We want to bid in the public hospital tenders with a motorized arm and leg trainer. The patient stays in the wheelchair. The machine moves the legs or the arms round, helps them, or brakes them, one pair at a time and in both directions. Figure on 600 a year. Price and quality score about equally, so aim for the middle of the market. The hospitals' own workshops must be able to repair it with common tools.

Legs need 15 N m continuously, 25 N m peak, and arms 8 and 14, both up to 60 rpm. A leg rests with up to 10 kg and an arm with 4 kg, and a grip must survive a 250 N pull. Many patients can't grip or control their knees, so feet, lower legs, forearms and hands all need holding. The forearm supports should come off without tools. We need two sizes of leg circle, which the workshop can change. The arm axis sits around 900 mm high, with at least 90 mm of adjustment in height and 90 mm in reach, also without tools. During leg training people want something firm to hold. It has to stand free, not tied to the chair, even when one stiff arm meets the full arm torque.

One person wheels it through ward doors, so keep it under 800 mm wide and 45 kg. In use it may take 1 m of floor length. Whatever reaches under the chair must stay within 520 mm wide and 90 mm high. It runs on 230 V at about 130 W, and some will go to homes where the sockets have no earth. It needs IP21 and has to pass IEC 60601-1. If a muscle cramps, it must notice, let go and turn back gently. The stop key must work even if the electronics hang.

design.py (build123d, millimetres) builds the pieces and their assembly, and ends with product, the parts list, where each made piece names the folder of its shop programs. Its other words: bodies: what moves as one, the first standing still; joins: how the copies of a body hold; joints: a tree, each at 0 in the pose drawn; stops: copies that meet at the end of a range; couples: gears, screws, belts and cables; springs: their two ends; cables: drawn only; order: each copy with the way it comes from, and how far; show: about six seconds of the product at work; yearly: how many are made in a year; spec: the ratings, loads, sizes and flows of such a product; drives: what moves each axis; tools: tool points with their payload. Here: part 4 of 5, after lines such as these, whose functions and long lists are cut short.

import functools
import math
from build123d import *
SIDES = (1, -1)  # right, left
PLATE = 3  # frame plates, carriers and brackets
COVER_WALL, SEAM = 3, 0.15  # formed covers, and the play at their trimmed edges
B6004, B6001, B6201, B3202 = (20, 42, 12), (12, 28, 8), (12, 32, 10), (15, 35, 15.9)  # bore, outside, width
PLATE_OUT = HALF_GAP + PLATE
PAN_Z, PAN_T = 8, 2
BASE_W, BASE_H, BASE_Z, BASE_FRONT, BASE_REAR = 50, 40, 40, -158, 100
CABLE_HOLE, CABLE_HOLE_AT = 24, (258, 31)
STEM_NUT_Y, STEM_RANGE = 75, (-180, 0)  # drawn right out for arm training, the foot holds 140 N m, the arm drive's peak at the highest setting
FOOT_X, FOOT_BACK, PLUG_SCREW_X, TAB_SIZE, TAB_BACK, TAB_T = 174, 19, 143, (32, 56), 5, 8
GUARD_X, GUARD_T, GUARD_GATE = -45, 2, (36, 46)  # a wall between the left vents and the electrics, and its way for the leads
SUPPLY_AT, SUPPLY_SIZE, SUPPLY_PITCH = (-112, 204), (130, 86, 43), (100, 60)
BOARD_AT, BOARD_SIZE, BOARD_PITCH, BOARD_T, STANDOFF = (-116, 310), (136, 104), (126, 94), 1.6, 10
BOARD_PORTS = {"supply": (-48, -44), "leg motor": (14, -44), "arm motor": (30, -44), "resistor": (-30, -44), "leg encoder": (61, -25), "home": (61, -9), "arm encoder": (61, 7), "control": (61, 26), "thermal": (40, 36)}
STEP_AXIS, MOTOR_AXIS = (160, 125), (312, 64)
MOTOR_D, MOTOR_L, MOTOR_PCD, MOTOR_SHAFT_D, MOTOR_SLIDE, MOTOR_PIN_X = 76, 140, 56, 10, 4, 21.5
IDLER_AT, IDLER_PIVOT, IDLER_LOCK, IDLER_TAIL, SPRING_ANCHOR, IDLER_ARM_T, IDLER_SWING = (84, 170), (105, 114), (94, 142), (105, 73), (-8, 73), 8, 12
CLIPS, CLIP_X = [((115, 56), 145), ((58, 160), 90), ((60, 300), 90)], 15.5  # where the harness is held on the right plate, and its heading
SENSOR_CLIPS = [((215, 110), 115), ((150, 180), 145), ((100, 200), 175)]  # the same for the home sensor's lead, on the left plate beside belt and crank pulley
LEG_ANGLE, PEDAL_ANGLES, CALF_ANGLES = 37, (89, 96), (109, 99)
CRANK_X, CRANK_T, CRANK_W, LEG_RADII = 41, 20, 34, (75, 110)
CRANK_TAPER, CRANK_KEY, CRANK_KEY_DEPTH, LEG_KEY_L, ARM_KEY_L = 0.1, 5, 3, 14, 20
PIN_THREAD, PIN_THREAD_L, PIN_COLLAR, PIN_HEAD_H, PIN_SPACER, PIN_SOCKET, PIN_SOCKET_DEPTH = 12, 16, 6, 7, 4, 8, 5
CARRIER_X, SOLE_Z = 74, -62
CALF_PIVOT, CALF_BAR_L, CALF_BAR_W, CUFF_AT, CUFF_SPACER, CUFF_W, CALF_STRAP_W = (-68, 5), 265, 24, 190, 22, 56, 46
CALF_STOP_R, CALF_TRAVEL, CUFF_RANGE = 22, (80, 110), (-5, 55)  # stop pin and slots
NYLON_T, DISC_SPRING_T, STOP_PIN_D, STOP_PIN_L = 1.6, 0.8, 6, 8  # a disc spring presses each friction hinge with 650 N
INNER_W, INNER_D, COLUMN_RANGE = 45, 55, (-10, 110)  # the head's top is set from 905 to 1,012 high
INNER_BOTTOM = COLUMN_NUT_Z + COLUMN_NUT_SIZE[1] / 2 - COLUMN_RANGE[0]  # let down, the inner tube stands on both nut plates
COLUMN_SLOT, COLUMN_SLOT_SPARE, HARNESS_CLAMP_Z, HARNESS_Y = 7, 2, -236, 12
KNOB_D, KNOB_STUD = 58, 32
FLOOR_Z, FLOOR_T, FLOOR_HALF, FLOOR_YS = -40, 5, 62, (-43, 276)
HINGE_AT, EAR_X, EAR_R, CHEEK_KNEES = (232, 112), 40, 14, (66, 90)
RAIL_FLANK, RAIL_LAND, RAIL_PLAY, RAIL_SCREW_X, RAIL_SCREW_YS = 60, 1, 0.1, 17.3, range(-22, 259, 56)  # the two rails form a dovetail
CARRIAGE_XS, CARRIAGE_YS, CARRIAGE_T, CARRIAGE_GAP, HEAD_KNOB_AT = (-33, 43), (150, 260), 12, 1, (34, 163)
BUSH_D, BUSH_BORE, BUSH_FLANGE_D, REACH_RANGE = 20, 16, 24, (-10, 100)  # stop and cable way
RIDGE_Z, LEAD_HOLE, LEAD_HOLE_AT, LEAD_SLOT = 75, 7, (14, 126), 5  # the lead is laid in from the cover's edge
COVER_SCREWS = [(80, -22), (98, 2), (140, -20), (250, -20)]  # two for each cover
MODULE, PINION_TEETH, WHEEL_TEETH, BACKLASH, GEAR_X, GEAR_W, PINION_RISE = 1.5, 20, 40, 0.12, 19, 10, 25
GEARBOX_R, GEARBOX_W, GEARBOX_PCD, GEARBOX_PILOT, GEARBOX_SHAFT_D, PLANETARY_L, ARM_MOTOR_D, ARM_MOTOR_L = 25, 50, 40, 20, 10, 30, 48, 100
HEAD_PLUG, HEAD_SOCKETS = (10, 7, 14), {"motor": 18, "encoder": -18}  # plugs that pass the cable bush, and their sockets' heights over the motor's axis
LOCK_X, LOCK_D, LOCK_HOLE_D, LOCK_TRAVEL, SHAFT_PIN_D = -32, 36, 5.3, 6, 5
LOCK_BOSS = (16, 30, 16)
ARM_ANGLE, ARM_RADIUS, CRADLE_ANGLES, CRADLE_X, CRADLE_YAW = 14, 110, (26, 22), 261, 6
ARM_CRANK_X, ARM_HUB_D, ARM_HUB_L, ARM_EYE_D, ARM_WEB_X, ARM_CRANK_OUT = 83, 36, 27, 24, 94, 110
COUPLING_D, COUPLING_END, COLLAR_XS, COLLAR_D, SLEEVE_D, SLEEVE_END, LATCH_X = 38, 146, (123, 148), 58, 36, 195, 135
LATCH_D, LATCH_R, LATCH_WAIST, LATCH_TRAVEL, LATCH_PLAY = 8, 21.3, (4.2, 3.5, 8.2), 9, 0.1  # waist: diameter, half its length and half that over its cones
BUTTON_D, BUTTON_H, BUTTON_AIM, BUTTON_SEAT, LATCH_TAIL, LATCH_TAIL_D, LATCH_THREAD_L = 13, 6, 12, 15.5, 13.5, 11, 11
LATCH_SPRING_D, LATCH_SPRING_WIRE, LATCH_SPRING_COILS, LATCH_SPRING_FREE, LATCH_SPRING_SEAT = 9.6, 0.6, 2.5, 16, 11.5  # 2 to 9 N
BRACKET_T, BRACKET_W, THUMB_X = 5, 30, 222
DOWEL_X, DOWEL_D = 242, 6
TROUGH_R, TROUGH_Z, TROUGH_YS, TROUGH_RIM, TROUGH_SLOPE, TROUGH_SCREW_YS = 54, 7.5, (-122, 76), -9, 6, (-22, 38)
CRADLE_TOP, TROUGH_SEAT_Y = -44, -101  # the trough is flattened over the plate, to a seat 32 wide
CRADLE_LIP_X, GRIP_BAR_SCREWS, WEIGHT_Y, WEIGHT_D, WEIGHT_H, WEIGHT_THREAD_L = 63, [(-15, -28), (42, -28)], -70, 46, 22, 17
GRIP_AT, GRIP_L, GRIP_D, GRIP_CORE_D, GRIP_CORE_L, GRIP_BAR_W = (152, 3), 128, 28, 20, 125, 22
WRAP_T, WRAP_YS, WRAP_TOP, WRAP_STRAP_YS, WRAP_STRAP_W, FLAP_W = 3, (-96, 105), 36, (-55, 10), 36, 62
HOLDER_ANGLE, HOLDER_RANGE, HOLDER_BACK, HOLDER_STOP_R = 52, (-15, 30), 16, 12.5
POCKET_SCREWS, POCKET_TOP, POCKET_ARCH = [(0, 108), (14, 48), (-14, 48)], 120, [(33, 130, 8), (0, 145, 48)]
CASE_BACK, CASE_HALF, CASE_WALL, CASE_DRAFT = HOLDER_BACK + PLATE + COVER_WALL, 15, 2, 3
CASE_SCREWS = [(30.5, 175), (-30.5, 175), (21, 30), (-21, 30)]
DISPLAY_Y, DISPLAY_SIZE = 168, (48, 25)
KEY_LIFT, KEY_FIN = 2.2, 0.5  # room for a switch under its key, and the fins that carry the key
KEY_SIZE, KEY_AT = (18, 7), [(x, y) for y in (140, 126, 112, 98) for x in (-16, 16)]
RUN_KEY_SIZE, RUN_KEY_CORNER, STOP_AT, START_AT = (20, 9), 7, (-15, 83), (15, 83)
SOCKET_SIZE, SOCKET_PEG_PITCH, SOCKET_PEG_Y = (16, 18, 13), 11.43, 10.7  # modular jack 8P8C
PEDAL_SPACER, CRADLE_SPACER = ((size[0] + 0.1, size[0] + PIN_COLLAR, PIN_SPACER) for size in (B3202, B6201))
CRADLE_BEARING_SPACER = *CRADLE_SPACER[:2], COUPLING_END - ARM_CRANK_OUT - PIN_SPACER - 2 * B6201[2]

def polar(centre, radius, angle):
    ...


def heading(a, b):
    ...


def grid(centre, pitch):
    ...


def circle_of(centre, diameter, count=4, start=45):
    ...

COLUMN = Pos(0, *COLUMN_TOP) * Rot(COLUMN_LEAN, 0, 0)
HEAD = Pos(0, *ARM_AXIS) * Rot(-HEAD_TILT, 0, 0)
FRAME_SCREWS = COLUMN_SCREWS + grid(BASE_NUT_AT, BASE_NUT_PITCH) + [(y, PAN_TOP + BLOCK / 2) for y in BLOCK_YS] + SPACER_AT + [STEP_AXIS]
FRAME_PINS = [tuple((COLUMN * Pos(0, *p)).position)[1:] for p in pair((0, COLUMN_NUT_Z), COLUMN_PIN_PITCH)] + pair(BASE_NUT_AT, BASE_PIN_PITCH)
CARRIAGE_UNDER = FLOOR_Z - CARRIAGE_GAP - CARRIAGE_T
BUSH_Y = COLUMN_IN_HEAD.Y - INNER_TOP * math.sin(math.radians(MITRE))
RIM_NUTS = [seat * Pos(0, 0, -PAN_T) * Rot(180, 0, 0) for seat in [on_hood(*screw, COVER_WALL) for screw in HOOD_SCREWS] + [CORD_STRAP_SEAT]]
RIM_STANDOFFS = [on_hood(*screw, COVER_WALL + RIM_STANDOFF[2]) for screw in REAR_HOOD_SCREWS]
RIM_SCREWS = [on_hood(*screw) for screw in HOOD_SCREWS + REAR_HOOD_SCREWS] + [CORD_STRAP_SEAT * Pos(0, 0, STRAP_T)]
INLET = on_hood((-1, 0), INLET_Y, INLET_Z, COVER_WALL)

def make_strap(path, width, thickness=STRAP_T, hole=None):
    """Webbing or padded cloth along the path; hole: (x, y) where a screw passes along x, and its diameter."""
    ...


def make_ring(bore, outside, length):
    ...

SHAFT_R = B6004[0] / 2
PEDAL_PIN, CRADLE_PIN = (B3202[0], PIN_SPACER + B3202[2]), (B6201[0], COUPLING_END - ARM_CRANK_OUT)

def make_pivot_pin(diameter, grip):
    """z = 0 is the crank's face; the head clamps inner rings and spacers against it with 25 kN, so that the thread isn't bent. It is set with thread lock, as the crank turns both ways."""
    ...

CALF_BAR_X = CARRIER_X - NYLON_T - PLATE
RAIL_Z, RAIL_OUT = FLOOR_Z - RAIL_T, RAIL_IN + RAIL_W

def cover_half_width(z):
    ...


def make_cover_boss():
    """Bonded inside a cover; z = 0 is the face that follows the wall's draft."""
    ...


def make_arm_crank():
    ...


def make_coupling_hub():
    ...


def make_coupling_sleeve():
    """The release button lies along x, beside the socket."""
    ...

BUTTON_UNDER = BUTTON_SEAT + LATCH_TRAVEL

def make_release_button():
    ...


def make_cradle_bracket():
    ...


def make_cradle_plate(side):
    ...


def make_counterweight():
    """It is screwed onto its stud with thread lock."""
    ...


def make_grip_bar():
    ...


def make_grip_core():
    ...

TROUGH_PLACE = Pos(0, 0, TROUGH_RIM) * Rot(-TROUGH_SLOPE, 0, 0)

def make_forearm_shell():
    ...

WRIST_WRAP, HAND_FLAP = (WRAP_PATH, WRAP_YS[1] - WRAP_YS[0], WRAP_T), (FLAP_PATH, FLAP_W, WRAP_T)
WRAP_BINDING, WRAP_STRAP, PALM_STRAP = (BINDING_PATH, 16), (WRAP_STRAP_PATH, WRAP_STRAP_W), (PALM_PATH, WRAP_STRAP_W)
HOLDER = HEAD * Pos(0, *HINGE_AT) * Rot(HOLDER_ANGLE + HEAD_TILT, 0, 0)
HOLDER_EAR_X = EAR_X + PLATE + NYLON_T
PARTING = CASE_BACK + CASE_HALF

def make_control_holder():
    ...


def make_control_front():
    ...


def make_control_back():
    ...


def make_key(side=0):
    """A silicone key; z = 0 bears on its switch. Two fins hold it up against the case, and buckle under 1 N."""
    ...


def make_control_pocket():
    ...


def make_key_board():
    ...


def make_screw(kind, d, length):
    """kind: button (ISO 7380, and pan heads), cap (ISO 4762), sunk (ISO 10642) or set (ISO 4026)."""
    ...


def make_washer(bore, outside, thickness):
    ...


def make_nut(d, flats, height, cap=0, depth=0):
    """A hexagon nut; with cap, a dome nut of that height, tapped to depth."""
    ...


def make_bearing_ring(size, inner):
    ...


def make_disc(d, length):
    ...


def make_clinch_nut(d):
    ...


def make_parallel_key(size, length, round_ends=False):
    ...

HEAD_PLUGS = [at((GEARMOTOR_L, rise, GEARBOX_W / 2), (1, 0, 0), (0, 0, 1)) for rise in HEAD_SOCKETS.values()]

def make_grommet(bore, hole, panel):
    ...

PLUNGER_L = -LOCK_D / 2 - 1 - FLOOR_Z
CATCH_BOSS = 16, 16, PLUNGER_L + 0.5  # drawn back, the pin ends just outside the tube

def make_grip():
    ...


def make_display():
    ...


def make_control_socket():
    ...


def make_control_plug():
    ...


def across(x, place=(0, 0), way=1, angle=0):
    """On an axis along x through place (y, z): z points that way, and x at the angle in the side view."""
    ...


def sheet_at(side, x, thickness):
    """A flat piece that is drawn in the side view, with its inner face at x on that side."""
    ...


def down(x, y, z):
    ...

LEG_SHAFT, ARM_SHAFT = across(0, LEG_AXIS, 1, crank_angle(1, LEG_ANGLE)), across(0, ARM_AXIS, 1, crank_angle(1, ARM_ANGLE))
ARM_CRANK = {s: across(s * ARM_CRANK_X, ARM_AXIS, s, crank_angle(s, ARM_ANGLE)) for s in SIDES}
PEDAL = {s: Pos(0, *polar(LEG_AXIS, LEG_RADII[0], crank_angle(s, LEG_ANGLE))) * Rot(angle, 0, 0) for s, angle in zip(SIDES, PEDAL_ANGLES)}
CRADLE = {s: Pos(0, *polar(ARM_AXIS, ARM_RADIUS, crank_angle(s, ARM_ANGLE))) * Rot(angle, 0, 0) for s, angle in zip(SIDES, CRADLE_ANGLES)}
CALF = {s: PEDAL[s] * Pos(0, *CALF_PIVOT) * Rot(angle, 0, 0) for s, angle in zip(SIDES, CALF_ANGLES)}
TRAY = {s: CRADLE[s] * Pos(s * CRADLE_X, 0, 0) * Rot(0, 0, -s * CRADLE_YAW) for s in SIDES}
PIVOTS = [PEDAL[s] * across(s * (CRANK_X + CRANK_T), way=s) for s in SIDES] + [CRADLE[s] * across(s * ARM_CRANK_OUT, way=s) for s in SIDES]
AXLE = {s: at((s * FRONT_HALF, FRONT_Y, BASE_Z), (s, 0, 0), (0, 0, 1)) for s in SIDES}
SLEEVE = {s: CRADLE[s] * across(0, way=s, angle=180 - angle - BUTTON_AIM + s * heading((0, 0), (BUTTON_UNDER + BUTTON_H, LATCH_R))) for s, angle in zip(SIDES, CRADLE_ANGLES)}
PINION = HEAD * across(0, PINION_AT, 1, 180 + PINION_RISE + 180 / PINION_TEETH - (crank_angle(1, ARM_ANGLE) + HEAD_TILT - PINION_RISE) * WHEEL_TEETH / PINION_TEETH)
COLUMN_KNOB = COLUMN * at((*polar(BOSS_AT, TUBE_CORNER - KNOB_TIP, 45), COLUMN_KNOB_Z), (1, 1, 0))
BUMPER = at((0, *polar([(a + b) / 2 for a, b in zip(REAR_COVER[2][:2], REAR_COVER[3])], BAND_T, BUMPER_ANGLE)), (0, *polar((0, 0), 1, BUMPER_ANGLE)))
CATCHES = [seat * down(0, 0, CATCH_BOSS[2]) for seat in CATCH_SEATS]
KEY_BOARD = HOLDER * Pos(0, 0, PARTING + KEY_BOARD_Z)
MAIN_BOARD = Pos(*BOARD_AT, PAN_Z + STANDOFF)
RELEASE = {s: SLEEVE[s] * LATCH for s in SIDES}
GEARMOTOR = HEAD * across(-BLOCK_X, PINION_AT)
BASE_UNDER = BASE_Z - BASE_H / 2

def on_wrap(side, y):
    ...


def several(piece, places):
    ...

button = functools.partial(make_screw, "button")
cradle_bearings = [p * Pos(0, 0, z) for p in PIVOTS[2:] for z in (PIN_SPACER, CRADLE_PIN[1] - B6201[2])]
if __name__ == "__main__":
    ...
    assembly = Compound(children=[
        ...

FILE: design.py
        HEAD * Pos(*LEAD_HOLE_AT, RIDGE_Z - COVER_WALL) * make_grommet(4.5, LEAD_HOLE, COVER_WALL),  # Lead grommet-1
        *several(make_cover_boss(), [HEAD * across(s * (cover_half_width(p[1]) - COVER_WALL), p, s, 90) for p in COVER_SCREWS for s in SIDES]),  # Cover boss
        *several(button(2.9, 13), [HEAD * across(s * (FLOOR_HALF + PLATE), p, s) for p in COVER_SCREWS for s in SIDES]),  # Head cover screw
        # arm cranks and cradles
        *several(make_parallel_key(CRANK_KEY, ARM_KEY_L), [ARM_SHAFT * Pos(0, SHAFT_R - CRANK_KEY_DEPTH, s * (ARM_CRANK_X + ARM_KEY_L / 2)) for s in SIDES]),  # Arm crank key
        *several(make_arm_crank(), ARM_CRANK.values()),  # Arm crank
        *several(make_pivot_pin(*CRADLE_PIN), PIVOTS[2:]),  # Cradle pin
        *several(make_ring(*CRADLE_SPACER), PIVOTS[2:]),  # Cradle spacer
        *several(make_ring(*CRADLE_BEARING_SPACER), [p * Pos(0, 0, PIN_SPACER + B6201[2]) for p in PIVOTS[2:]]),  # Cradle bearing spacer
        *several(make_bearing_ring(B6201, False), cradle_bearings),  # Cradle bearing outer
        *several(make_bearing_ring(B6201, True), cradle_bearings),  # Cradle bearing inner
        *several(make_coupling_hub(), PIVOTS[2:]),  # Coupling hub
        *several(make_coupling_sleeve(), SLEEVE.values()),  # Coupling sleeve
        *several(make_release_button(), RELEASE.values()),  # Release button
        *several(make_washer(LATCH_SPRING_D - 2 * LATCH_SPRING_WIRE, LATCH_SPRING_D, BUTTON_UNDER - LATCH_SPRING_SEAT), [RELEASE[s] * Pos(0, 0, LATCH_SPRING_SEAT) for s in SIDES]),  # Release spring
        *several(button(5, 8), [RELEASE[s] * down(0, 0, -LATCH_TAIL) for s in SIDES]),  # Release screw, thread lock
        *several(make_cradle_bracket(), [CRADLE[s] * Rot(0, 0, 90 - s * 90) for s in SIDES]),  # Cradle bracket
        *several(button(8, 20), [CRADLE[s] * across(s * (SLEEVE_END + BRACKET_T), way=s) for s in SIDES]),  # Bracket screw, thread lock
        TRAY[1] * make_cradle_plate(1),  # Right cradle plate-1
        TRAY[-1] * make_cradle_plate(-1),  # Left cradle plate-1
        *several(make_clinch_nut(6), [CRADLE[s] * Pos(s * THUMB_X, 0, CRADLE_TOP) for s in SIDES]),  # Cradle nut
        *several(make_disc(DOWEL_D, PLATE + BRACKET_T), [CRADLE[s] * down(s * DOWEL_X, 0, CRADLE_TOP) for s in SIDES]),  # Cradle dowel
        *several(make_counterweight(), [TRAY[s] * down(0, WEIGHT_Y, CRADLE_TOP - PLATE) for s in SIDES]),  # Counterweight
        *several(make_disc(6, 16), [TRAY[s] * down(0, WEIGHT_Y, CRADLE_TOP) for s in SIDES]),  # Weight stud
        *several(make_forearm_shell(), [TRAY[s] * TROUGH_PLACE for s in SIDES]),  # Forearm shell

        *several(make_screw("sunk", 4, 10), [TRAY[s] * Pos(0, y, CRADLE_TOP + COVER_WALL) for s in SIDES for y in TROUGH_SCREW_YS]),  # Forearm screw, lock patch
        *several(make_nut(4, 7, 3.2, 8, 5.5), [TRAY[s] * down(0, y, CRADLE_TOP - PLATE) for s in SIDES for y in TROUGH_SCREW_YS]),  # Forearm nut
        *several(make_grip_bar(), [TRAY[s] * sheet_at(s, CRADLE_LIP_X, BRACKET_T) for s in SIDES]),  # Grip bar
        *several(button(5, 16), [TRAY[s] * across(s * (CRADLE_LIP_X + BRACKET_T), p, s) for s in SIDES for p in GRIP_BAR_SCREWS]),  # Grip bar screw
        *several(make_nut(5, 8, 6.2), [TRAY[s] * across(s * (CRADLE_LIP_X - PLATE), p, -s) for s in SIDES for p in GRIP_BAR_SCREWS]),  # Grip bar nut
        *several(make_grip_core(), [TRAY[s] * across(s * CRADLE_LIP_X, GRIP_AT, -s) for s in SIDES]),  # Grip core
        *several(make_grip(), [TRAY[s] * across(s * CRADLE_LIP_X, GRIP_AT, -s) for s in SIDES]),  # Grip
        *several(button(8, 20), [TRAY[s] * across(s * (CRADLE_LIP_X + BRACKET_T), GRIP_AT, s) for s in SIDES]),  # Grip screw, thread lock
        *several(make_strap(*WRIST_WRAP), [on_wrap(s, sum(WRAP_YS) / 2) for s in SIDES]),  # Wrist wrap
        *several(make_strap(*WRAP_BINDING), [on_wrap(s, WRAP_YS[0] + 1) for s in SIDES]),  # Wrap binding
        *several(make_strap(*WRAP_STRAP), [on_wrap(s, y) for s in SIDES for y in WRAP_STRAP_YS]),  # Wrap strap
        *several(make_strap(*HAND_FLAP), [TRAY[s] * across(0) for s in SIDES]),  # Hand flap
        *several(make_strap(*PALM_STRAP), [TRAY[s] * across(0) for s in SIDES]),  # Palm strap
        # hand control
        HOLDER * make_control_holder(),  # Control holder-1
        *several(button(6, 14), [HOLDER * across(s * (HOLDER_EAR_X + PLATE + DISC_SPRING_T), way=s) for s in SIDES]),  # Holder screw, thread lock
        *several(make_nut(6, 10, 4.8, 12, 7.8), [HOLDER * across(s * EAR_X, way=-s) for s in SIDES]),  # Holder nut
        HOLDER * Pos(0, 0, HOLDER_BACK + PLATE) * make_control_pocket(),  # Control pocket-1
        *several(make_screw("sunk", 3, 12), [HOLDER * Pos(*p, CASE_BACK) for p in POCKET_SCREWS]),  # Pocket screw
        HOLDER * Pos(0, 0, PARTING) * make_control_back(),  # Control back-1
        HOLDER * Pos(0, 0, PARTING) * make_control_front(),  # Control front-1
        KEY_BOARD * make_key_board(),  # Key board-1
        *several(button(2.9, 9.5), [KEY_BOARD * down(*p, -1.8) for p in CASE_SCREWS]),  # Case screw
        *several(make_key(), [KEY_BOARD * Pos(*p, BOARD_T + KEY_LIFT) for p in KEY_AT]),  # Key
        KEY_BOARD * Pos(*STOP_AT, BOARD_T + KEY_LIFT) * make_key(-1),  # Stop key-1
        KEY_BOARD * Pos(*START_AT, BOARD_T + KEY_LIFT) * make_key(1),  # Start key-1
        KEY_BOARD * Pos(0, DISPLAY_Y, BOARD_T) * make_display(),  # Display-1
        KEY_BOARD * Pos(0, 3, 0) * make_control_socket(),  # Control socket-1
        KEY_BOARD * Pos(0, 3, -SOCKET_SIZE[2] / 2) * make_control_plug(),  # Control plug-1
    ])


# ---------------------------------------------------------------- product

BLUE, CREAM, BLACK = "#7f9bcb", "#f0ead8", "#1b1b1d"
S235, S355, C45, FREE_CUTTING, ALUMINIUM = "mild steel S235", "structural steel S355", "steel C45", "free-cutting steel 11SMnPb30", "aluminium 6061-T6"
LEG_MOTOR = "PM DC motor 24 V 240 W 2000 rpm, closed to IP44, with 500-count encoder and suppression capacitors"
ARM_MOTOR = "DC gear motor 24 V 100 W 3000 rpm, planetary and bevel gearbox 20:1, 85% efficient and back-drivable, with encoder and suppression capacitors"
HANDS = {1: "right", -1: "left"}


def made(material, finish, *names):
    return {name: {"folder": name.lower().replace(" ", "_"), "material": material, "finish": finish} for name in names}


def bought(what, *names, **more):
    return {name: {"bought": what, **more} for name in names}


def thread(male, d, start, end, pitch=None):
    return {"male": male, "d": d, "pitch": pitch or {3: 0.5, 4: 0.7, 5: 0.8, 6: 1, 8: 1.25, 10: 1.5, 12: 1.75}[d], "from": list(start), "to": list(end)}


def tapped(d, places, depth):
    return [thread(False, d, (*p, 0), (*p, depth)) for p in places]


def named(name, first, last=None):
    return [f"{name}-{k}" for k in range(first, (last or first) + 1)]


def ones(*names):
    return [f"{name}-1" for name in names]


def pairs(*names):
    return [copy for name in names for copy in named(name, 1, 2)]


def sided(side, *names, each=1, after=0):
    """The copies on one side; a name in lower case is a mirrored piece."""
    first = after + (each if side < 0 else 0) + 1
    return [copy for name in names for copy in (named(name, first, first + each - 1) if name[0].isupper() else [f"{HANDS[side].title()} {name}-1"])]


def spot(place, *point):
    return [round(v, 3) for v in (place * Pos(*point)).position]


def way(place, *direction):
    return [round(v, 5) for v in ((place * Pos(*direction)).position - place.position).normalized()]


def put(copies, direction=None, travel=30):
    return {"put": [copies] if isinstance(copies, str) else copies, **({"from": list(direction), "travel": travel} if direction else {})}


def group(name, *steps):
    return {"group": name, "steps": list(steps)}


def laid(copies, how="wound"):
    return {**put(copies), "in_place": how}


def hinge(name, on, place, axis=(1, 0, 0), **more):
    return {"name": name, "type": "hinge", "on": on, "moves": name, "at": spot(place, 0, 0, 0), "axis": list(axis), **more}


def slide(name, on, place, axis, travel, **more):
    return {"name": name, "type": "slide", "on": on, "moves": name, "at": spot(place, 0, 0, 0), "axis": way(place, *axis), "range": list(travel), **more}


def stops(joint, ends, *between):
    return [{"joint": joint, "at": end, "between": list(between)} for end in ends]


PIECES = {
    **made(S235, f"{BLUE} paint", "Left side plate", "Right side plate", "Base tube", "Base nut plate", "Neck web", "Outer column", "Column nut plate", "Clamp boss", "Front tube", "Stem", "Foot tab", "Base pan",
           "Stop pin", "Head floor", "Lock boss", "Catch boss", "Right head cheek", "Left head cheek"),
    **made(S355, f"{BLUE} paint", "Right pedal carrier", "Left pedal carrier", "Control holder"),
    **made(S235, "chrome", "Inner column", "Carriage"),
    **made(S235, "zinc steel", "Idler arm", "Cradle bracket", "Right cradle plate", "Left cradle plate"),
    **made(S355, "zinc steel", "Grip bar"),
    **made("spring steel", f"{BLACK} paint", "Calf bar"),
    **made(C45, "blackened steel", "Leg shaft", "Gear wheel", "Pinion"),
    **made(C45, "zinc steel", "Leg crank"),
    **made("alloy steel 42CrMo4", "blackened steel", "Arm shaft", "Pedal pin", "Cradle pin"),
    **made(C45, "chrome", "Rail"),
    **made(FREE_CUTTING, "zinc steel", "Frame spacer", "Wheel axle", "Step spacer", "Step bearing spacer", "Spring post", "Motor pulley", "End washer", "Pedal spacer", "Cradle spacer", "Cradle bearing spacer",
           "Pedal hub", "Lock collar", "Counterweight"),
    **made(FREE_CUTTING, "blackened steel", "Step axle", "Coupling hub", "Release button"),
    **made(ALUMINIUM, "aluminium", "Cross block", "Bearing housing", "Step pulley", "Cover post", "Heat plate", "Bearing block", "Gear frame", "Grip core"),
    **made(ALUMINIUM, f"{BLACK} paint", "Arm crank", "Coupling sleeve", "Cuff spacer"),
    **made("aluminium 5052-H32", f"{BLUE} paint", "Calf cuff"),
    **made("aluminium A356", "aluminium", "Crank pulley"),
    **made("spring steel", "steel", "Idler spring", "Release spring"),
    **made("acetal (POM)", f"{BLACK} plastic", "Cable bush"),
    **made("ABS", f"{CREAM} plastic", "Right hood", "Left hood", "Right nose cover", "Left nose cover", "Right belt cover", "Left belt cover", "Front head cover", "Rear head cover", "Cover boss", "Forearm shell",
           "Drip guard", "Control pocket", "Control back", "Control front"),
    **made("ABS", f"{BLUE} plastic", "Right foot shell", "Left foot shell"),
    **made("ABS", "#98a7b6 plastic", "Nose band", "Rear band"),
    **made("fabric", f"{BLACK} fabric", "Cord strap", "Toe tape", "Heel tape", "Right foot strap", "Left foot strap", "Calf strap", "Shin strap"),
    **made("fabric", "#f2f1ec fabric", "Wrist wrap"),
    **made("fabric", "#5b97d8 fabric", "Wrap binding", "Wrap strap", "Hand flap", "Palm strap"),
    **made("silicone", "#7c7f84 rubber", "Key"),
    **made("silicone", "#d8402e rubber", "Stop key"),
    **made("silicone", "#2c9c78 rubber", "Start key"),
    **made("FR4", "green plastic", "Main board", "Key board"),
    **bought("ISO7380 M3x6", "Supply screw", "Board screw", "Thermal switch screw"),
    **bought("ISO7380 M3x8", "Sensor screw"),
    **bought("ISO7380 M3x12", "Arm sensor screw"),
    **bought("ISO7380 M4x8", "Hood screw", finish="zinc steel"),
    **bought("ISO7380 M4x14", "Resistor screw", finish="zinc steel"),
    **bought("ISO7380 M4x12", "Cover screw", finish="zinc steel"),
    **bought("ISO7380 M4x10", "Harness clamp screw", finish="zinc steel"),
    **bought("ISO7380 M5x8", "Hub screw, thread lock", "Spring post screw", "Release screw, thread lock", finish="zinc steel"),
    **bought("ISO7380 M5x10", "Rail screw, thread lock", finish="zinc steel"),
    **bought("ISO7380 M5x12", "Axle screw", "Motor screw, thread lock", "Block screw, thread lock", finish="blackened steel"),
    **bought("ISO7380 M5x16", "Grip bar screw", finish="zinc steel"),
    **bought("ISO7380 M6x10", "Housing screw, thread lock", "Idler arm screw, thread lock", finish="zinc steel"),
    **bought("ISO7380 M6x12", "Frame screw, thread lock", "Pan screw", "Wheel screw, thread lock", "Cuff screw, thread lock", finish="zinc steel"),
    **bought("ISO7380 M6x14", "Holder screw, thread lock", finish="zinc steel"),
    **bought("ISO7380 M6x16", "Hinge screw", finish="zinc steel"),
    **bought("ISO7380 M8x20", "Bracket screw, thread lock", "Grip screw, thread lock", finish="zinc steel"),
    **bought("ISO10642 M8x25", "Crank screw, thread lock", finish="zinc steel"),
    **bought("ISO4017 M8x16", "Stem screw, thread lock", finish="zinc steel"),
    **bought("ISO4762 M4x16", "Gearbox screw, thread lock"),
    **bought("grooved pin with neck DIN 1469 8 x 18", "Spring pin", material="steel", finish="steel"),
    **bought("ISO2338 6x8", "Cradle dowel"),
    **bought("RIVET 4x5", "Strap rivet", finish="zinc steel"),
    **bought("STUD M6x16", "Weight stud"),
    **bought("ISO4762 M8x25", "Idler screw, thread lock"),
    **bought("ISO4026 M6x10", "Column stop screw, thread lock"),
    **bought("ISO4032 M6", "Column stop nut", finish=f"{BLUE} paint"),
    **bought("ISO10642 M3x12", "Pocket screw", finish="zinc steel"),
    **bought("ISO10642 M4x10", "Foot shell screw, lock patch", "Forearm screw, lock patch", finish="zinc steel"),
    **bought("TAPPING 2.9x9.5", "Case screw"),
    **bought("TAPPING 2.9x13", "Head cover screw"),
    **bought("DIN1587 M4", "Foot shell nut", "Forearm nut", finish="blackened steel"),
    **bought("DIN1587 M6", "Holder nut", finish="blackened steel"),
    **bought("ISO7040 M5", "Grip bar nut"),
    **bought("ISO7040 M6", "Calf nut"),
    **bought("ISO4032 M10", "Weld nut", finish="chrome"),
    **bought("CLINCH M4", "Pan nut"),
    **bought("CLINCH M6", "Foot nut", "Cradle nut"),
    **bought("STANDOFF M3x10", "Standoff"),
    **bought("STANDOFF M4x6", "Hood standoff"),
    **bought("large nylon washer 6.4 x 18 x 1.6", "Friction washer", material="PA6", finish="white plastic"),
    **bought("disc spring DIN 2093 A 12.5, drawn pressed", "Disc spring", material="spring steel", finish="blackened steel"),
    **bought("MAGNET 6x3", "Home magnet"),
    **bought("BEARING 6004", "Leg bearing outer", "Leg bearing inner", "Arm bearing outer", "Arm bearing inner"),
    **bought("BEARING 6001", "Step bearing outer", "Step bearing inner"),
    **bought("BEARING 6201", "Cradle bearing outer", "Cradle bearing inner"),
    **bought("double-row angular contact ball bearing 3202-2RS, 15 x 35 x 15.9", "Pedal bearing outer", "Pedal bearing inner", material="steel", finish="steel"),
    **bought("large washer ISO 7093, 8.4 x 24 x 2", "Stem washer", material="steel", finish="zinc steel"),
    **bought("large washer ISO 7093, 6.4 x 18 x 1.6", "Wheel washer", material="steel", finish="zinc steel"),
    **bought("ISO4032 M8", "Stem nut"),
    **bought("parallel key DIN 6885 A 6 x 6 x 22", "Pulley key", material="steel", finish="steel"),
    **bought("parallel key DIN 6885 B 5 x 5 x 14", "Leg crank key", material="steel", finish="steel"),
    **bought("parallel key DIN 6885 B 5 x 5 x 20", "Arm crank key", material="steel", finish="steel"),
    **bought("spring pin ISO 8752 3 x 24", "Motor pulley pin", material="steel", finish="steel"),
    **bought("spring pin ISO 8752 4 x 20", "Pinion pin", material="steel", finish="steel"),
    **bought("spring pin ISO 8752 5 x 30", "Shaft pin", material="steel", finish="steel"),
    **bought("spring pin ISO 8752 6 x 10", "Frame pin", material="steel", finish="zinc steel"),
    **bought("hand knob 58 mm with M10 steel stud and brass tip", "Clamp knob", material="steel", finish=f"{BLACK} plastic", grams=65, threads=[thread(True, 10, (0, 0, 0), (0, 0, KNOB_STUD))]),
    **bought("knurled thumb screw M6 x 12 with a nylon lock patch", "Thumb screw", material="steel", finish=f"{BLACK} plastic", grams=7, threads=[thread(True, 6, (0, 0, 0), (0, 0, -12))]),
    **bought("rubber foot 30 mm with M6 stud", "Rear foot", material="rubber", finish="black rubber", grams=12, threads=[thread(True, 6, (0, 0, PAN_Z), (0, 0, PAN_Z + 7))]),
    **bought("non-slip rubber levelling foot 26 mm with M8 stud", "Front foot", material="rubber", finish="#8d8c88 rubber", grams=20, threads=[thread(True, 8, (0, 0, BASE_UNDER - TAB_T), (0, 0, BASE_UNDER + 1))]),
    **bought("transport wheel 75 x 25, grey rubber tyre, plain bore 12", "Wheel", material="PP", finish="#8a8579 rubber", grams=85),
    **bought("self-adhesive rubber bumper 42 x 9", "Bumper", material="rubber", finish="black rubber"),
    **bought("cable grommet 20 for a 24 mm hole", "Grommet", material="rubber", finish="black rubber"),
    **bought("split cable grommet 4.5 for a 7 mm hole", "Lead grommet", material="rubber", finish="black rubber"),
    **bought("opening harness clamp for 12 mm, nylon, with a latch and an M4 insert", "Harness clamp", material="PA6", finish="white plastic", threads=tapped(4, [(0, 0)], 9)),
    **bought("self-adhesive cable clip for 12 mm, nylon, with a latch", "Harness clip", material="PA6", finish="white plastic"),
    **bought("self-adhesive cable clip for 3 mm, nylon, with a latch", "Lead clip", material="PA6", finish="white plastic"),
    **bought("foam rubber hand grip 20 x 128", "Grip", material="foam", finish="black rubber", grams=30),
    **bought("ribbed belt 6 PJ 1016", "Crank belt", material="rubber", finish="black rubber", grams=55),
    **bought("ribbed belt 6 PJ 610", "Motor belt", material="rubber", finish="black rubber", grams=33),
    **bought("belt idler 30 x 16 with sealed ball bearings, bore 8", "Idler hub", "Idler roller", material="steel", finish="steel"),
    **bought("index plunger M10 x 1, 5 mm pin, with rest position", "Lock pin", material="steel", finish=f"{BLACK} plastic", grams=10),
    **bought("index plunger M10 x 1, 5 mm pin, with rest position", "Lock plunger", material="steel", finish="blackened steel", threads=[thread(True, 10, (0, 0, 0), (0, 0, PLUNGER_L), 1)]),
    **bought("index plunger M10 x 1, 5 mm pin, without rest position", "Catch pin", material="steel", finish=f"{BLACK} plastic", grams=10),
    **bought("index plunger M10 x 1, 5 mm pin, without rest position", "Catch plunger", material="steel", finish="blackened steel", threads=[thread(True, 10, (0, 0, 0), (0, 0, PLUNGER_L), 1)]),
    **bought("self-adhesive warning label 70 x 36, printed: do not pull yourself up by the grips", "Warning label", material="PC", finish="#e8c23a plastic"),
    **bought(LEG_MOTOR, "Leg motor", material="steel", finish=f"{BLACK} paint", grams=3300, threads=tapped(5, circle_of((0, 0), MOTOR_PCD, start=0), 10)),
    **bought(LEG_MOTOR, "Leg motor rotor", material="steel", finish="steel"),
    **bought(ARM_MOTOR, "Arm gearmotor", material="steel", finish=f"{BLACK} paint", grams=1700,
             threads=tapped(4, circle_of((0, 0), GEARBOX_PCD, 3, PINION_RISE), 10)),
    **bought(ARM_MOTOR, "Arm gearmotor output", material="steel", finish="steel"),
    **bought("Hall-effect home sensor 5 V, flange case", "Home sensor", material="PA6", finish=f"{BLACK} plastic", grams=5),
    **bought("power inlet IEC 60320 C18 230 V, class II, with two fuses T2A and a two-pole rocker switch", "Power inlet", material="PA6", finish="#8f97ad plastic", grams=45),
    **bought("medical power supply in a plastic case, 230 V to 24 V 12.5 A 300 W, class II, with double-insulated leads moulded in", "Power supply", material="PC", finish=f"{BLACK} plastic", grams=690, threads=tapped(3, grid((0, 0), SUPPLY_PITCH), 6)),
    **bought("nylon cable tie 4.8 x 200", "Boot clamp", material="PA6", finish="white plastic"),
    **bought("insulating boot for a power inlet, EPDM rubber", "Inlet boot", material="rubber", finish="black rubber"),
    **bought("self-adhesive clip for two 2.5 mm cores, nylon, with a latch", "Mains clip", material="PA6", finish="white plastic"),
    **bought("aluminium-clad brake resistor 6.8 ohm 100 W", "Brake resistor", material="aluminium", finish="#c9a545 paint", grams=115),
    **bought("thermal cut-out switch 100 C, normally closed, 24 V 1 A, flange case", "Thermal switch", material="bakelite", finish=f"{BLACK} plastic", grams=6),
    **bought("keyed cable plug 6-way 3 mm pitch, 5 A a contact, with a latch", "Head plug", material="PA6", finish=f"{BLACK} plastic", grams=2),
    **bought("LCD module 128 x 64, 5 V, serial", "Display", material="PC", finish="#8d9783 plastic", grams=12),
    **bought("RJ45 connector 8P8C, board socket", "Control socket", material="PA6", finish="#b9b6aa plastic", grams=4),
    **bought("RJ45 connector 8P8C, cable plug with boot", "Control plug", material="PC", finish="#cfc6a4 plastic", grams=3),
}
PIECES["Lock boss"]["threads"] = [thread(False, 10, (0, 0, 0), (0, 0, LOCK_BOSS[2]), 1)]
PIECES["Catch boss"]["threads"] = [thread(False, 10, (0, 0, 0), (0, 0, CATCH_BOSS[2]), 1)]
PIECES["Pedal pin"]["threads"] = PIECES["Cradle pin"]["threads"] = [thread(True, PIN_THREAD, (0, 0, 0), (0, 0, -PIN_THREAD_L))]
PIECES["Leg crank"]["threads"] = tapped(PIN_THREAD, [(r, 0) for r in LEG_RADII], CRANK_T)
PIECES["Arm crank"]["threads"] = [thread(False, PIN_THREAD, (ARM_RADIUS, 0, ARM_WEB_X - ARM_CRANK_X), (ARM_RADIUS, 0, ARM_HUB_L))]

RAIL_SCREWS = named("Rail screw, thread lock", 1, 2 * len(RAIL_SCREW_YS))
BODIES = {
    "frame": ones("Left side plate"),
    "front foot": ones("Front tube", "Stem", "Stem nut", "Stem washer", "Stem screw, thread lock") + pairs("Foot tab", "Front foot", "Wheel axle", "Axle screw", "Wheel washer", "Wheel screw, thread lock"),
    "leg crank": ones("Leg shaft", "Crank pulley", "Pulley key", "Home magnet")
    + pairs("Leg bearing inner", "Leg crank key", "Leg crank", "End washer", "Crank screw, thread lock", "Pedal pin", "Pedal spacer", "Pedal bearing inner"),
    "step pulley": ones("Step pulley") + pairs("Step bearing outer"),
    "leg motor": ones("Leg motor rotor", "Motor pulley", "Motor pulley pin"),
    "idler": ones("Idler roller"),
    "foot catch": ["Catch pin-1"],
    "column catch": ["Catch pin-2"],
    "column knob": ["Clamp knob-1"],
    "column": ones("Inner column", "Carriage", "Weld nut", "Cable bush"),
    "head knob": ["Clamp knob-2"],
    "head": ones("Head floor", "Lock boss", "Right head cheek", "Left head cheek", "Bearing block", "Gear frame", "Arm gearmotor", "Lock plunger", "Front head cover", "Rear head cover", "Lead grommet", "Warning label")
    + pairs("Rail", "Arm bearing outer", "Arm sensor screw", "Head plug", "Holder screw, thread lock", "Holder nut") + ["Home sensor-2"] + RAIL_SCREWS
    + named("Block screw, thread lock", 1, 4) + named("Gearbox screw, thread lock", 1, 3) + named("Cover boss", 1, 8) + named("Head cover screw", 1, 8)
    + [copy for name in ("Friction washer", "Disc spring", "Stop pin") for copy in named(name, 3, 4)],
    "arm crank": ones("Arm shaft", "Gear wheel", "Lock collar") + ["Home magnet-2"] + named("End washer", 3, 4) + named("Crank screw, thread lock", 3, 4) + named("Cradle bearing inner", 1, 4)
    + pairs("Arm bearing inner", "Shaft pin", "Arm crank key", "Arm crank", "Cradle pin", "Cradle spacer", "Cradle bearing spacer"),
    "pinion": ones("Arm gearmotor output", "Pinion", "Pinion pin"),
    "crank lock": ones("Lock pin"),
    "holder": ones("Control holder", "Control pocket", "Control back", "Control front", "Key board", "Stop key", "Start key", "Display", "Control socket", "Control plug")
    + named("Pocket screw", 1, 3) + named("Case screw", 1, 4) + named("Key", 1, len(KEY_AT)),
}
PAN_NUTS, HARNESS_CLIPS = named("Pan nut", 1, len(RIM_NUTS) + 4), named("Harness clip", 1, len(CLIPS))
LEAD_CLIPS = named("Lead clip", 1, len(SENSOR_CLIPS))
JOINS = [
    *[[host, copy, "weld"] for host, copies in (("Base tube-1", pairs("Base nut plate") + ones("Neck web", "Catch boss")), ("Outer column-1", pairs("Column nut plate") + ones("Column stop nut", "Clamp boss") + ["Catch boss-2"]), ("Front tube-1", pairs("Foot tab") + ones("Stem")),
                                                ("Stem-1", ones("Stem nut")), ("Carriage-1", ones("Inner column", "Weld nut")), ("Head floor-1", ones("Lock boss", "Right head cheek", "Left head cheek"))) for copy in copies],
    *[[host, copy, "press"] for host, copies in (("Base pan-1", pairs("Foot nut", "Hood standoff") + PAN_NUTS + named("Standoff", 1, 4)), ("Motor pulley-1", ones("Motor pulley pin")), ("Pinion-1", ones("Pinion pin")), ("Arm shaft-1", pairs("Shaft pin")),
                                                 ("Carriage-1", ones("Cable bush")), ("Idler arm-1", ones("Spring pin")), ("Leg shaft-1", ones("Crank pulley"))) for copy in copies],
    *[[host, copy, "glue"] for host, copies in (("Nose band-1", ones("Right nose cover", "Left nose cover")), ("Rear band-1", ones("Right belt cover", "Left belt cover", "Bumper")), ("Crank pulley-1", ones("Home magnet")),
                                                ("Front head cover-1", named("Cover boss", 1, 4) + ones("Warning label")), ("Rear head cover-1", named("Cover boss", 5, 8)), ("Right side plate-1", HARNESS_CLIPS), ("Left side plate-1", LEAD_CLIPS), ("Base pan-1", ones("Mains clip")),
                                                ("Gear wheel-1", ["Home magnet-2"]), ("Left hood-1", ones("Drip guard")), ("Left nose cover-1", named("Cover post", 1, 2)), ("Left belt cover-1", named("Cover post", 3, 5))) for copy in copies],
    *[["Arm gearmotor-1", plug, "snap"] for plug in pairs("Head plug")], ["Base pan-1", "Power inlet-1", "snap"], ["Control socket-1", "Control plug-1", "snap"], ["Control pocket-1", "Control back-1", "rests"],
    ["Power inlet-1", "Inlet boot-1", "press"], ["Inlet boot-1", "Boot clamp-1", "clamp"], ["Key board-1", "Display-1", "solder"], ["Key board-1", "Control socket-1", "solder"],
]
JOINTS = [
    slide("front foot", "frame", Pos(0, BASE_FRONT, BASE_Z), (0, 1, 0), STEM_RANGE, holds_by=["Stem washer-1", "Base tube-1"], after={"foot catch": LOCK_TRAVEL}),
    slide("foot catch", "frame", CATCHES[0], (0, 0, -1), (0, LOCK_TRAVEL), holds_by=["Catch plunger-1", "Catch pin-1"]),
    hinge("leg crank", "frame", LEG_SHAFT),
    hinge("step pulley", "frame", across(0, STEP_AXIS)),
    hinge("leg motor", "frame", across(0, MOTOR_AXIS)),
    hinge("idler", "frame", across(0, IDLER_AT)),
    {"name": "column knob", "type": "screw", "on": "frame", "moves": "column knob", "at": spot(COLUMN_KNOB, 0, 0, 0), "axis": way(COLUMN_KNOB, 0, 0, 1), "pitch": 1.5, "range": [0, 12 * 360], "comes_out": True},
    slide("column", "frame", COLUMN, (0, 0, 1), COLUMN_RANGE, holds_by=["Clamp knob-1", "Inner column-1"], after={"column knob": 180, "column catch": LOCK_TRAVEL}),
    slide("column catch", "frame", CATCHES[1], (0, 0, -1), (0, LOCK_TRAVEL), holds_by=["Catch plunger-2", "Catch pin-2"]),
    {"name": "head knob", "type": "screw", "on": "column", "moves": "head knob", "at": spot(HEAD, *HEAD_KNOB_AT, FLOOR_Z), "axis": way(HEAD, 0, 0, -1), "pitch": 1.5, "range": [0, 15 * 360], "comes_out": True},
    slide("head", "column", HEAD * Pos(0, BUSH_Y, RAIL_Z), (0, 1, 0), REACH_RANGE, holds_by=["Clamp knob-2", "Head floor-1"], after={"head knob": 180}),
    hinge("arm crank", "head", ARM_SHAFT),
    hinge("pinion", "head", PINION),
    slide("crank lock", "head", HEAD * Pos(LOCK_X, 0, FLOOR_Z), (0, 0, 1), (0, LOCK_TRAVEL), holds_by=["Lock plunger-1", "Lock pin-1"]),
    hinge("holder", "head", HOLDER, range=list(HOLDER_RANGE), holds_by=["Friction washer-3", "Control holder-1"]),
]
STOPS = [*stops("front foot", STEM_RANGE, "Stem screw, thread lock-1", "Base tube-1"), *stops("foot catch", (0, LOCK_TRAVEL), "Catch pin-1", "Catch plunger-1"),
         *stops("column catch", (0, LOCK_TRAVEL), "Catch pin-2", "Catch plunger-2"), *stops("column", COLUMN_RANGE[:1], "Column nut plate-1", "Inner column-1"),
         *stops("column", COLUMN_RANGE[1:], "Column stop screw, thread lock-1", "Inner column-1"), *stops("head", REACH_RANGE, "Cable bush-1", "Head floor-1"),
         *stops("crank lock", (0, LOCK_TRAVEL), "Lock pin-1", "Lock plunger-1"), *stops("holder", HOLDER_RANGE, "Stop pin-3", "Control holder-1")]

for s, calf_angle in zip(SIDES, CALF_ANGLES):
    hand, calf_range = HANDS[s], [end - calf_angle for end in CALF_TRAVEL]
    BODIES[f"{hand} wheel"] = sided(s, "Wheel")
    BODIES[f"{hand} pedal"] = (sided(s, "Pedal hub", "pedal carrier", "foot shell", "Toe tape", "Heel tape", "foot strap", "Strap rivet", "Friction washer", "Disc spring", "Hinge screw", "Calf nut", "Stop pin")
                               + sided(s, "Pedal bearing outer") + sided(s, "Hub screw, thread lock", "Foot shell screw, lock patch", "Foot shell nut", each=4))
    BODIES[f"{hand} calf support"] = sided(s, "Calf bar", "Shin strap")
    BODIES[f"{hand} cuff"] = sided(s, "Cuff spacer", "Thumb screw", "Calf cuff", "Calf strap", "Cuff screw, thread lock")
    BODIES[f"{hand} cradle"] = sided(s, "Coupling hub") + sided(s, "Cradle bearing outer", each=2)
    BODIES[f"{hand} arm rest"] = (sided(s, "Coupling sleeve", "Release spring", "Cradle bracket", "Bracket screw, thread lock", "cradle plate", "Cradle nut", "Cradle dowel", "Counterweight", "Weight stud", "Forearm shell",
                                        "Grip bar", "Grip core", "Grip", "Grip screw, thread lock", "Wrist wrap", "Wrap binding", "Hand flap", "Palm strap")
                                  + sided(s, "Forearm screw, lock patch", "Forearm nut", "Grip bar screw", "Grip bar nut", "Wrap strap", each=2) + sided(s, "Thumb screw", after=2))
    BODIES[f"{hand} release"] = sided(s, "Release button", "Release screw, thread lock")
    JOINTS += [
        hinge(f"{hand} wheel", "front foot", AXLE[s]),
        hinge(f"{hand} pedal", "leg crank", PEDAL[s] * Pos(s * CARRIER_X, 0, 0), slack=True),
        # a cradle turns freely too: the forearm sets its angle, and the counterweight keeps it open side up when it is empty
        hinge(f"{hand} cradle", "arm crank", CRADLE[s] * Pos(s * LATCH_X, 0, 0), holds_by="hand"),
        hinge(f"{hand} calf support", f"{hand} pedal", CALF[s] * Pos(s * CARRIER_X, 0, 0), range=calf_range, holds_by=sided(s, "Friction washer", "Calf bar")),
        slide(f"{hand} cuff", f"{hand} calf support", CALF[s] * Pos(s * CALF_BAR_X, CUFF_AT, 0), (0, 1, 0), CUFF_RANGE, holds_by=sided(s, "Thumb screw", "Calf bar")),
        slide(f"{hand} arm rest", f"{hand} cradle", CRADLE[s] * Pos(s * LATCH_X, 0, 0), (s, 0, 0), (0, COUPLING_END - COLLAR_XS[0] + 2), comes_out=True, holds_by=sided(s, "Release button", "Coupling hub"),
              after={f"{hand} release": LATCH_TRAVEL}),
        slide(f"{hand} release", f"{hand} arm rest", RELEASE[s], (0, 0, -1), (0, LATCH_TRAVEL)),
    ]
    STOPS += [*stops(f"{hand} calf support", calf_range, *sided(s, "Stop pin", "Calf bar")), *stops(f"{hand} cuff", CUFF_RANGE, *sided(s, "Thumb screw", "Calf bar")),
              *stops(f"{hand} arm rest", [0], *sided(s, "Coupling sleeve", "Coupling hub")), *stops(f"{hand} release", [0], *sided(s, "Release screw, thread lock", "Coupling sleeve")),
              *stops(f"{hand} release", [LATCH_TRAVEL], *sided(s, "Release button", "Coupling sleeve"))]
    JOINS += [[*sided(s, *names), how] for *names, how in (
        ("Bearing housing", "Leg bearing outer", "press"), ("Pedal hub", "Pedal bearing outer", "press"), ("pedal carrier", "Stop pin", "weld"), ("cradle plate", "Weight stud", "press"), ("cradle plate", "Cradle nut", "press"), ("cradle plate", "Cradle dowel", "press"),
        ("foot shell", "Toe tape", "glue"), ("foot shell", "Heel tape", "glue"), ("Grip core", "Grip", "glue"), ("Wrist wrap", "Wrap binding", "sew"), ("Wrist wrap", "Hand flap", "sew"), ("Wrist wrap", "Palm strap", "sew"),
        ("Calf cuff", "Calf strap", "glue"), ("Calf bar", "Shin strap", "glue"), ("Forearm shell", "Wrist wrap", "glue"))]
    JOINS += [[*sided(s, "Wrist wrap"), copy, "sew"] for copy in sided(s, "Wrap strap", each=2)] + [[*sided(s, "head cheek"), *sided(s, "Stop pin", after=2), "weld"], ["Step pulley-1", *sided(s, "Step bearing outer"), "press"]]
    JOINS += [[*sided(s, "Coupling hub"), copy, "press"] for copy in sided(s, "Cradle bearing outer", each=2)] + [[f"{limb} shaft-1", *sided(s, f"{limb} bearing inner"), "press"] for limb in ("Leg", "Arm")]
    JOINS += [[*sided(s, "side plate"), copy, "press"] for copy in sided(s, "Frame pin", each=len(FRAME_PINS))]
JOINS += [["Bearing block-1", "Arm bearing outer-1", "press"], ["Gear frame-1", "Arm bearing outer-2", "press"]]

RIGHT, LEFT, UP, DOWN, BACK, FRONT = (1, 0, 0), (-1, 0, 0), (0, 0, 1), (0, 0, -1), (0, 1, 0), (0, -1, 0)
HEAD_UP, HEAD_DOWN, HEAD_BACK, COLUMN_UP = way(HEAD, *UP), way(HEAD, *DOWN), way(HEAD, *BACK), way(COLUMN, *UP)


def bearing(name, number):
    return [f"{name} bearing outer-{number}", f"{name} bearing inner-{number}"]


def crank_steps(s, limb, shaft, after):
    out = (s, 0, 0)
    return [put(sided(s, f"{limb} crank key"), way(shaft, *BACK), 10), put(sided(s, f"{limb} crank"), out), *[put(sided(s, name, after=after), out) for name in ("End washer", "Crank screw, thread lock")]]


def pedal_steps(s):
    out, inward, sole, under = (s, 0, 0), (-s, 0, 0), way(PEDAL[s], *UP), way(PEDAL[s], *DOWN)
    hand, number, one = HANDS[s], SIDES.index(s) + 1, functools.partial(sided, s)
    return [
        *crank_steps(s, "Leg", LEG_SHAFT, 0),
        group(f"{hand} pedal pivot", put(one("Pedal hub")), put(bearing("Pedal", number), out), put(one("Pedal pin"), out, 55), put(one("Pedal spacer"), inward)), put(f"@{hand} pedal pivot", out),
        group(f"{hand} cuff", put(one("Cuff spacer")), put(one("Calf cuff"), out), put(one("Cuff screw, thread lock"), out), laid(one("Calf strap"))),
        group(f"{hand} calf bar", put(one("Calf bar")), put(one("Shin strap"), way(CALF[s], *BACK), 170), put(f"@{hand} cuff", out), put(one("Thumb screw"), inward, 15)),
        group(f"{hand} pedal", put(one("pedal carrier")), put(one("Stop pin"), inward, 15), put(one("foot shell"), sole, 110), put(one("Foot shell screw, lock patch", each=4), sole, 15), put(one("Foot shell nut", each=4), under, 10),
              put(one("Toe tape", "Heel tape"), under, 10), laid(one("foot strap")), put(one("Strap rivet"), out, 12), put(one("Friction washer"), inward, 10), put(f"@{hand} calf bar", inward, 120),
              put(one("Disc spring"), inward, 10), put(one("Hinge screw"), inward, 20), put(one("Calf nut"), out, 12)),
        put(f"@{hand} pedal", out, 40), put(one("Hub screw, thread lock", each=4), out, 15),
    ]


def cradle_steps(s):
    out, up, under, side = (s, 0, 0), way(CRADLE[s], *UP), way(CRADLE[s], *DOWN), way(TRAY[s], s, 0, 0)
    hand, number, one = HANDS[s], SIDES.index(s) + 1, functools.partial(sided, s)
    return [
        *crank_steps(s, "Arm", ARM_SHAFT, 2),
        group(f"{hand} cradle pivot", put(one("Coupling hub")), put(bearing("Cradle", 2 * number - 1), (-s, 0, 0)), put(one("Cradle bearing spacer"), out), put(bearing("Cradle", 2 * number), out),
              put(one("Cradle pin"), out, 60), put(one("Cradle spacer"), (-s, 0, 0))), put(f"@{hand} cradle pivot", out),
        group(f"{hand} grip", put(one("Grip core")), put(one("Grip"), [-v for v in side], 140), put(one("Grip bar"), side), put(one("Grip screw, thread lock"), side)),
        group(f"{hand} tray", put(one("cradle plate")), put(one("Weight stud", "Cradle nut", "Cradle dowel"), up), put(one("Counterweight"), under), put(f"@{hand} grip", side, 140),
              put(one("Grip bar screw", each=2), side, 20), put(one("Grip bar nut", each=2), [-v for v in side], 10), put(one("Forearm shell"), up, 60), put(one("Forearm screw, lock patch", each=2), up, 15), put(one("Forearm nut", each=2), under, 10)),
        group(f"{hand} cradle", put(one("Coupling sleeve")), put(one("Cradle bracket"), out), put(one("Bracket screw, thread lock"), out), put(f"@{hand} tray", up, 90), put(one("Thumb screw", after=2), under, 15),
              *[laid(one(name, each=each)) for name, each in (("Wrist wrap", 1), ("Wrap binding", 1), ("Wrap strap", 2), ("Hand flap", 1), ("Palm strap", 1))]),
        put(f"@{hand} cradle", out, 40), put(one("Release spring"), way(RELEASE[s], *UP), 20), put(one("Release button"), way(RELEASE[s], *UP), 45), put(one("Release screw, thread lock"), way(RELEASE[s], *DOWN), 20),
    ]


def wheel_steps(s):
    out = (s, 0, 0)
    return [put(sided(s, "Wheel axle"), out, 70), put(sided(s, "Axle screw"), UP), put(sided(s, "Front foot"), DOWN), *[put(sided(s, name), out) for name in ("Wheel", "Wheel washer", "Wheel screw, thread lock")]]


def cover_steps(name, cover, posts):
    return group(name, put(f"Left {cover}-1"), put(posts, RIGHT, 50), put(f"Right {cover}-1", RIGHT, 50), put(f"{name.title().split()[0]} band-1", FRONT if name == "nose covers" else (0, 1, 0.4), 60))


SCREWS_A_SIDE = len(FRAME_SCREWS)
FACE = way(HOLDER, *UP)
ORDER = [
    # frame and leg drive, built up on the left side plate
    group("base tube", put("Base tube-1"), put(pairs("Base nut plate") + ones("Catch boss"), UP), put("Neck web-1", UP)),
    group("outer column", put("Outer column-1"), put(pairs("Column nut plate"), way(COLUMN, *DOWN), 60), put("Column stop nut-1", RIGHT, 10), put("Clamp boss-1", way(COLUMN, 1, 1, 0)), put("Catch boss-2", way(COLUMN, *FRONT)),
          put("Harness clamp-1", way(COLUMN, *DOWN), 50), put("Harness clamp screw-1", way(COLUMN, *BACK), 15)),
    put("Left side plate-1"), put("Bearing housing-2", RIGHT), put(sided(-1, "Housing screw, thread lock", each=4), LEFT), put(bearing("Leg", 2), RIGHT),
    put("@base tube", RIGHT), put("@outer column", RIGHT), put(pairs("Cross block", "Frame spacer") + ones("Step axle"), RIGHT), put(sided(-1, "Frame pin", each=len(FRAME_PINS)), LEFT, 15), put(sided(-1, "Frame screw, thread lock", each=SCREWS_A_SIDE), LEFT),
    put(ones("Home sensor", "Idler arm") + LEAD_CLIPS, RIGHT), put(pairs("Sensor screw") + ones("Spring pin", "Spring post"), RIGHT), put(pairs("Idler arm screw, thread lock") + ones("Spring post screw"), LEFT), put("Idler spring-1", RIGHT, 20),
    put(ones("Idler hub", "Idler roller"), RIGHT), put("Idler screw, thread lock-1", RIGHT),
    group("leg shaft", put("Leg shaft-1"), put("Pulley key-1", way(LEG_SHAFT, *BACK), 10), put("Crank pulley-1", RIGHT, 80), put("Home magnet-1", LEFT, 10)),
    put("@leg shaft", RIGHT, 50), put("Crank belt-1", RIGHT, 80), put("Step spacer-2", RIGHT, 60),
    group("step pulley", put("Step pulley-1"), put(bearing("Step", 1), RIGHT), put("Step bearing spacer-1", LEFT, 40), put(bearing("Step", 2), LEFT)),
    put("@step pulley", RIGHT, 50), put("Step spacer-1", RIGHT), put("Motor belt-1", RIGHT, 80),
    group("right plate", put("Right side plate-1"), put("Bearing housing-1", LEFT), put(sided(1, "Housing screw, thread lock", each=4), RIGHT), put(bearing("Leg", 1), LEFT), put(HARNESS_CLIPS, LEFT)),
    put("@right plate", RIGHT, 50), put(sided(1, "Frame pin", each=len(FRAME_PINS)), RIGHT, 15), put(sided(1, "Frame screw, thread lock", each=SCREWS_A_SIDE), RIGHT),
    group("leg motor", put(ones("Leg motor", "Leg motor rotor")), put("Motor pulley-1", LEFT, 40), put("Motor pulley pin-1", UP)),
    put("@leg motor", RIGHT, 40), put(named("Motor screw, thread lock", 1, 4), LEFT, 60), put("Grommet-1", RIGHT, 10), put("Grommet-2", LEFT, 10),
    # electrics
    group("base pan", put("Base pan-1"), put(pairs("Foot nut"), UP, 10), put(named("Standoff", 1, 4) + PAN_NUTS[len(RIM_NUTS):], DOWN, 15),
          *[put(nut, way(place, *UP), 10) for nut, place in zip(PAN_NUTS, RIM_NUTS)], put(pairs("Hood standoff"), way(RIM_STANDOFFS[0], *DOWN), 10), put(pairs("Rear foot"), DOWN, 15),
          put("Power inlet-1", way(INLET, *UP), 35), put("Inlet boot-1", way(INLET, *DOWN)), laid("Boot clamp-1", "tied"), put(ones("Mains clip", "Power supply", "Main board", "Heat plate"), UP, 60), put(ones("Brake resistor", "Thermal switch"), UP),
          put(named("Supply screw", 1, 4), DOWN, 10), put(named("Board screw", 1, 4) + named("Resistor screw", 1, 4) + pairs("Thermal switch screw"), UP, 15)),
    put("@base pan", DOWN, 60), put(pairs("Pan screw"), DOWN),
    # front foot
    group("front foot", put("Stem-1"), put("Stem nut-1", BACK, 40), put("Front tube-1", FRONT), put(pairs("Foot tab"), DOWN), *wheel_steps(1), *wheel_steps(-1)),
    put("@front foot", FRONT, 270), put("Stem washer-1", DOWN), put("Stem screw, thread lock-1", DOWN), put(["Catch plunger-1", "Catch pin-1"], UP),
    # head
    group("head chassis", put("Head floor-1"), put("Lock boss-1", HEAD_UP), put("Right head cheek-1", RIGHT), put("Left head cheek-1", LEFT), put("Stop pin-3", RIGHT, 15), put("Stop pin-4", LEFT, 15)),
    group("arm gearmotor", put(ones("Arm gearmotor", "Arm gearmotor output")), put("Pinion-1", RIGHT), put("Pinion pin-1", way(PINION, *BACK))),
    group("gear frame", put("Gear frame-1"), put(bearing("Arm", 2), RIGHT), put("@arm gearmotor", RIGHT), put(named("Gearbox screw, thread lock", 1, 3), LEFT)),
    group("bearing block", put("Bearing block-1"), put(bearing("Arm", 1), LEFT), put("Home sensor-2", LEFT), put(pairs("Arm sensor screw"), LEFT)),
    group("arm drive", put("Arm shaft-1"), put("Gear wheel-1", RIGHT, 100), put("Home magnet-2", RIGHT, 10), put("Lock collar-1", LEFT, 100), put(pairs("Shaft pin"), way(ARM_SHAFT, *BACK), 40), put("@gear frame", LEFT, 170), put("@bearing block", RIGHT, 70)),
    group("front head cover", put("Front head cover-1"), put(["Cover boss-1", "Cover boss-3"], LEFT, 15), put(["Cover boss-2", "Cover boss-4"], RIGHT, 15), put("Warning label-1", HEAD_UP, 10)),
    group("rear head cover", put("Rear head cover-1"), put(["Cover boss-5", "Cover boss-7"], LEFT, 15), put(["Cover boss-6", "Cover boss-8"], RIGHT, 15), put("Lead grommet-1", HEAD_UP, 10)),

    group("head", put("Inner column-1"), put("Carriage-1", HEAD_UP), put("Weld nut-1", HEAD_DOWN, 10), put("Cable bush-1", HEAD_UP), put(pairs("Rail"), HEAD_BACK, 310), put("@head chassis", HEAD_UP),
          put(RAIL_SCREWS, HEAD_UP, 15), put(ones("Lock plunger", "Lock pin"), HEAD_DOWN), put("Clamp knob-2", HEAD_DOWN), put("@arm drive", HEAD_UP, 180), put(named("Block screw, thread lock", 1, 4), HEAD_DOWN, 15), put(pairs("Head plug"), HEAD_BACK, 15),
          put("@front head cover", HEAD_UP, 130), put("@rear head cover", HEAD_BACK, 180), put(named("Head cover screw", 1, 8)[::2], RIGHT, 20), put(named("Head cover screw", 1, 8)[1::2], LEFT, 20)),
    put("@head", COLUMN_UP, 200), put("Column stop screw, thread lock-1", RIGHT), put("Clamp knob-1", way(COLUMN_KNOB, *UP)), put(["Catch plunger-2", "Catch pin-2"], way(COLUMN, *FRONT)),
    # covers
    cover_steps("nose covers", "nose cover", named("Cover post", 1, 2)), put("@nose covers", FRONT, 150),
    cover_steps("rear covers", "belt cover", named("Cover post", 3, 5)), put("@rear covers", BACK, 360),
    put(sided(1, "Cover screw", each=5), RIGHT, 15), put(sided(-1, "Cover screw", each=5), LEFT, 15), put("Bumper-1", way(BUMPER, *UP), 10),
    group("left hood", put("Left hood-1"), put("Drip guard-1", DOWN, 150)), put("@left hood", UP, 150), put("Right hood-1", UP, 150),
    laid("Cord strap-1"), *[put(f"Hood screw-{k + 1}", way(place, *UP), 15) for k, place in enumerate(RIM_SCREWS)],
    # cranks, pedals and cradles
    *[step for s in SIDES for step in pedal_steps(s) + cradle_steps(s)],
    # hand control
    group("holder", put("Control holder-1"), put("Control pocket-1", FACE), put(named("Pocket screw", 1, 3), FACE, 15)),
    put("Friction washer-3", RIGHT, 10), put("Friction washer-4", LEFT, 10), put("@holder", HEAD_UP, 60),
    *[step for s in SIDES for step in (put(sided(s, "Disc spring", after=2), (s, 0, 0), 10), put(sided(s, "Holder screw, thread lock"), (s, 0, 0), 20), put(sided(s, "Holder nut"), (-s, 0, 0), 12))],
    group("key board", put("Key board-1"), put("Display-1", FACE), put("Control socket-1", way(HOLDER, *DOWN))),
    group("hand control", put("Control front-1"), put(named("Key", 1, len(KEY_AT)) + ones("Stop key", "Start key"), way(HOLDER, *DOWN)), put("@key board", way(HOLDER, *DOWN)), put("Control back-1", way(HOLDER, *DOWN)),
          put(named("Case screw", 1, 4), way(HOLDER, *DOWN))),
    put("@hand control", way(HOLDER, *BACK), 130), put("Control plug-1", way(HOLDER, *FRONT), 16),
]


def cable(d, *points, finish="black rubber"):
    """Each point is a body, a place and, where the cable must run straight, its direction."""
    through = []
    for k, (body, place, *direction) in enumerate(points):
        onward = Vector(*direction[0]) if direction else (Vector(*points[k + 1][1]) - Vector(*place)).normalized() + (Vector(*place) - Vector(*points[k - 1][1])).normalized()
        through.append([body, [round(v, 2) for v in place], [round(v, 3) for v in onward.normalized()]])
    return {"d": d, "finish": finish, "through": through}


def from_board(port, rise, lane):
    """Up from a plug on the main board, and under the drip guard and through the left grommet in that lane."""
    x, y, z = spot(MAIN_BOARD, *BOARD_PORTS[port], BOARD_T + PLUG_HEIGHT)
    gate = (GUARD_X, CABLE_HOLE_AT[0] + lane[0], CABLE_HOLE_AT[1] + lane[1])
    over = ((x + gate[0] - 40) / 2, (y + gate[1]) / 2, z + rise)
    return [("frame", (x, y, z), UP), ("frame", over, (over[0] - x, over[1] - y, 0)), ("frame", gate, RIGHT), ("frame", (-PLATE_OUT, *gate[1:]), RIGHT)]


def across_frame(lane):
    return ("frame", (PLATE_OUT + 4, CABLE_HOLE_AT[0] + lane[0], CABLE_HOLE_AT[1] + lane[1]), RIGHT)


def riser(lane):
    """Under the step pulley, through the clips beside the crank pulley and up the column, where a coil gives 260 mm to both slides."""
    clipped = lambda place, angle: ("frame", (CLIP_X + lane[0], *polar(place, lane[1], angle - 90)), (0, *polar((0, 0), 1, angle)))
    turn = lambda k: heading((0, 0), lane) + 90 * k
    return [clipped((215, 38), 180), clipped((160, 41), 175), *[clipped(*clip) for clip in CLIPS], clipped((46, 405), 112), ("frame", spot(COLUMN, lane[0], HARNESS_Y + lane[1], HARNESS_CLAMP_Z), COLUMN_UP),
            *[("column", spot(COLUMN, *polar((0, 0), COIL_R, turn(k)), INNER_BOTTOM + 20 + COIL_RISE * k), way(COLUMN, *polar((0, 0), COIL_R * math.pi / 2, turn(k) + 90), COIL_RISE)) for k in range(1, 18)],
            ("column", spot(HEAD, lane[0], BUSH_Y + lane[1], CARRIAGE_UNDER + 6), HEAD_UP)]


PLUG_HEIGHT, COIL_R, COIL_RISE, LANES = 8, 16, 11, circle_of((0, 0), 6, 3, 90)
MOTOR_PLUG, ENCODER_PLUG = (GEARMOTOR * plug * Pos(0, 0, HEAD_PLUG[2] / 2) for plug in HEAD_PLUGS)
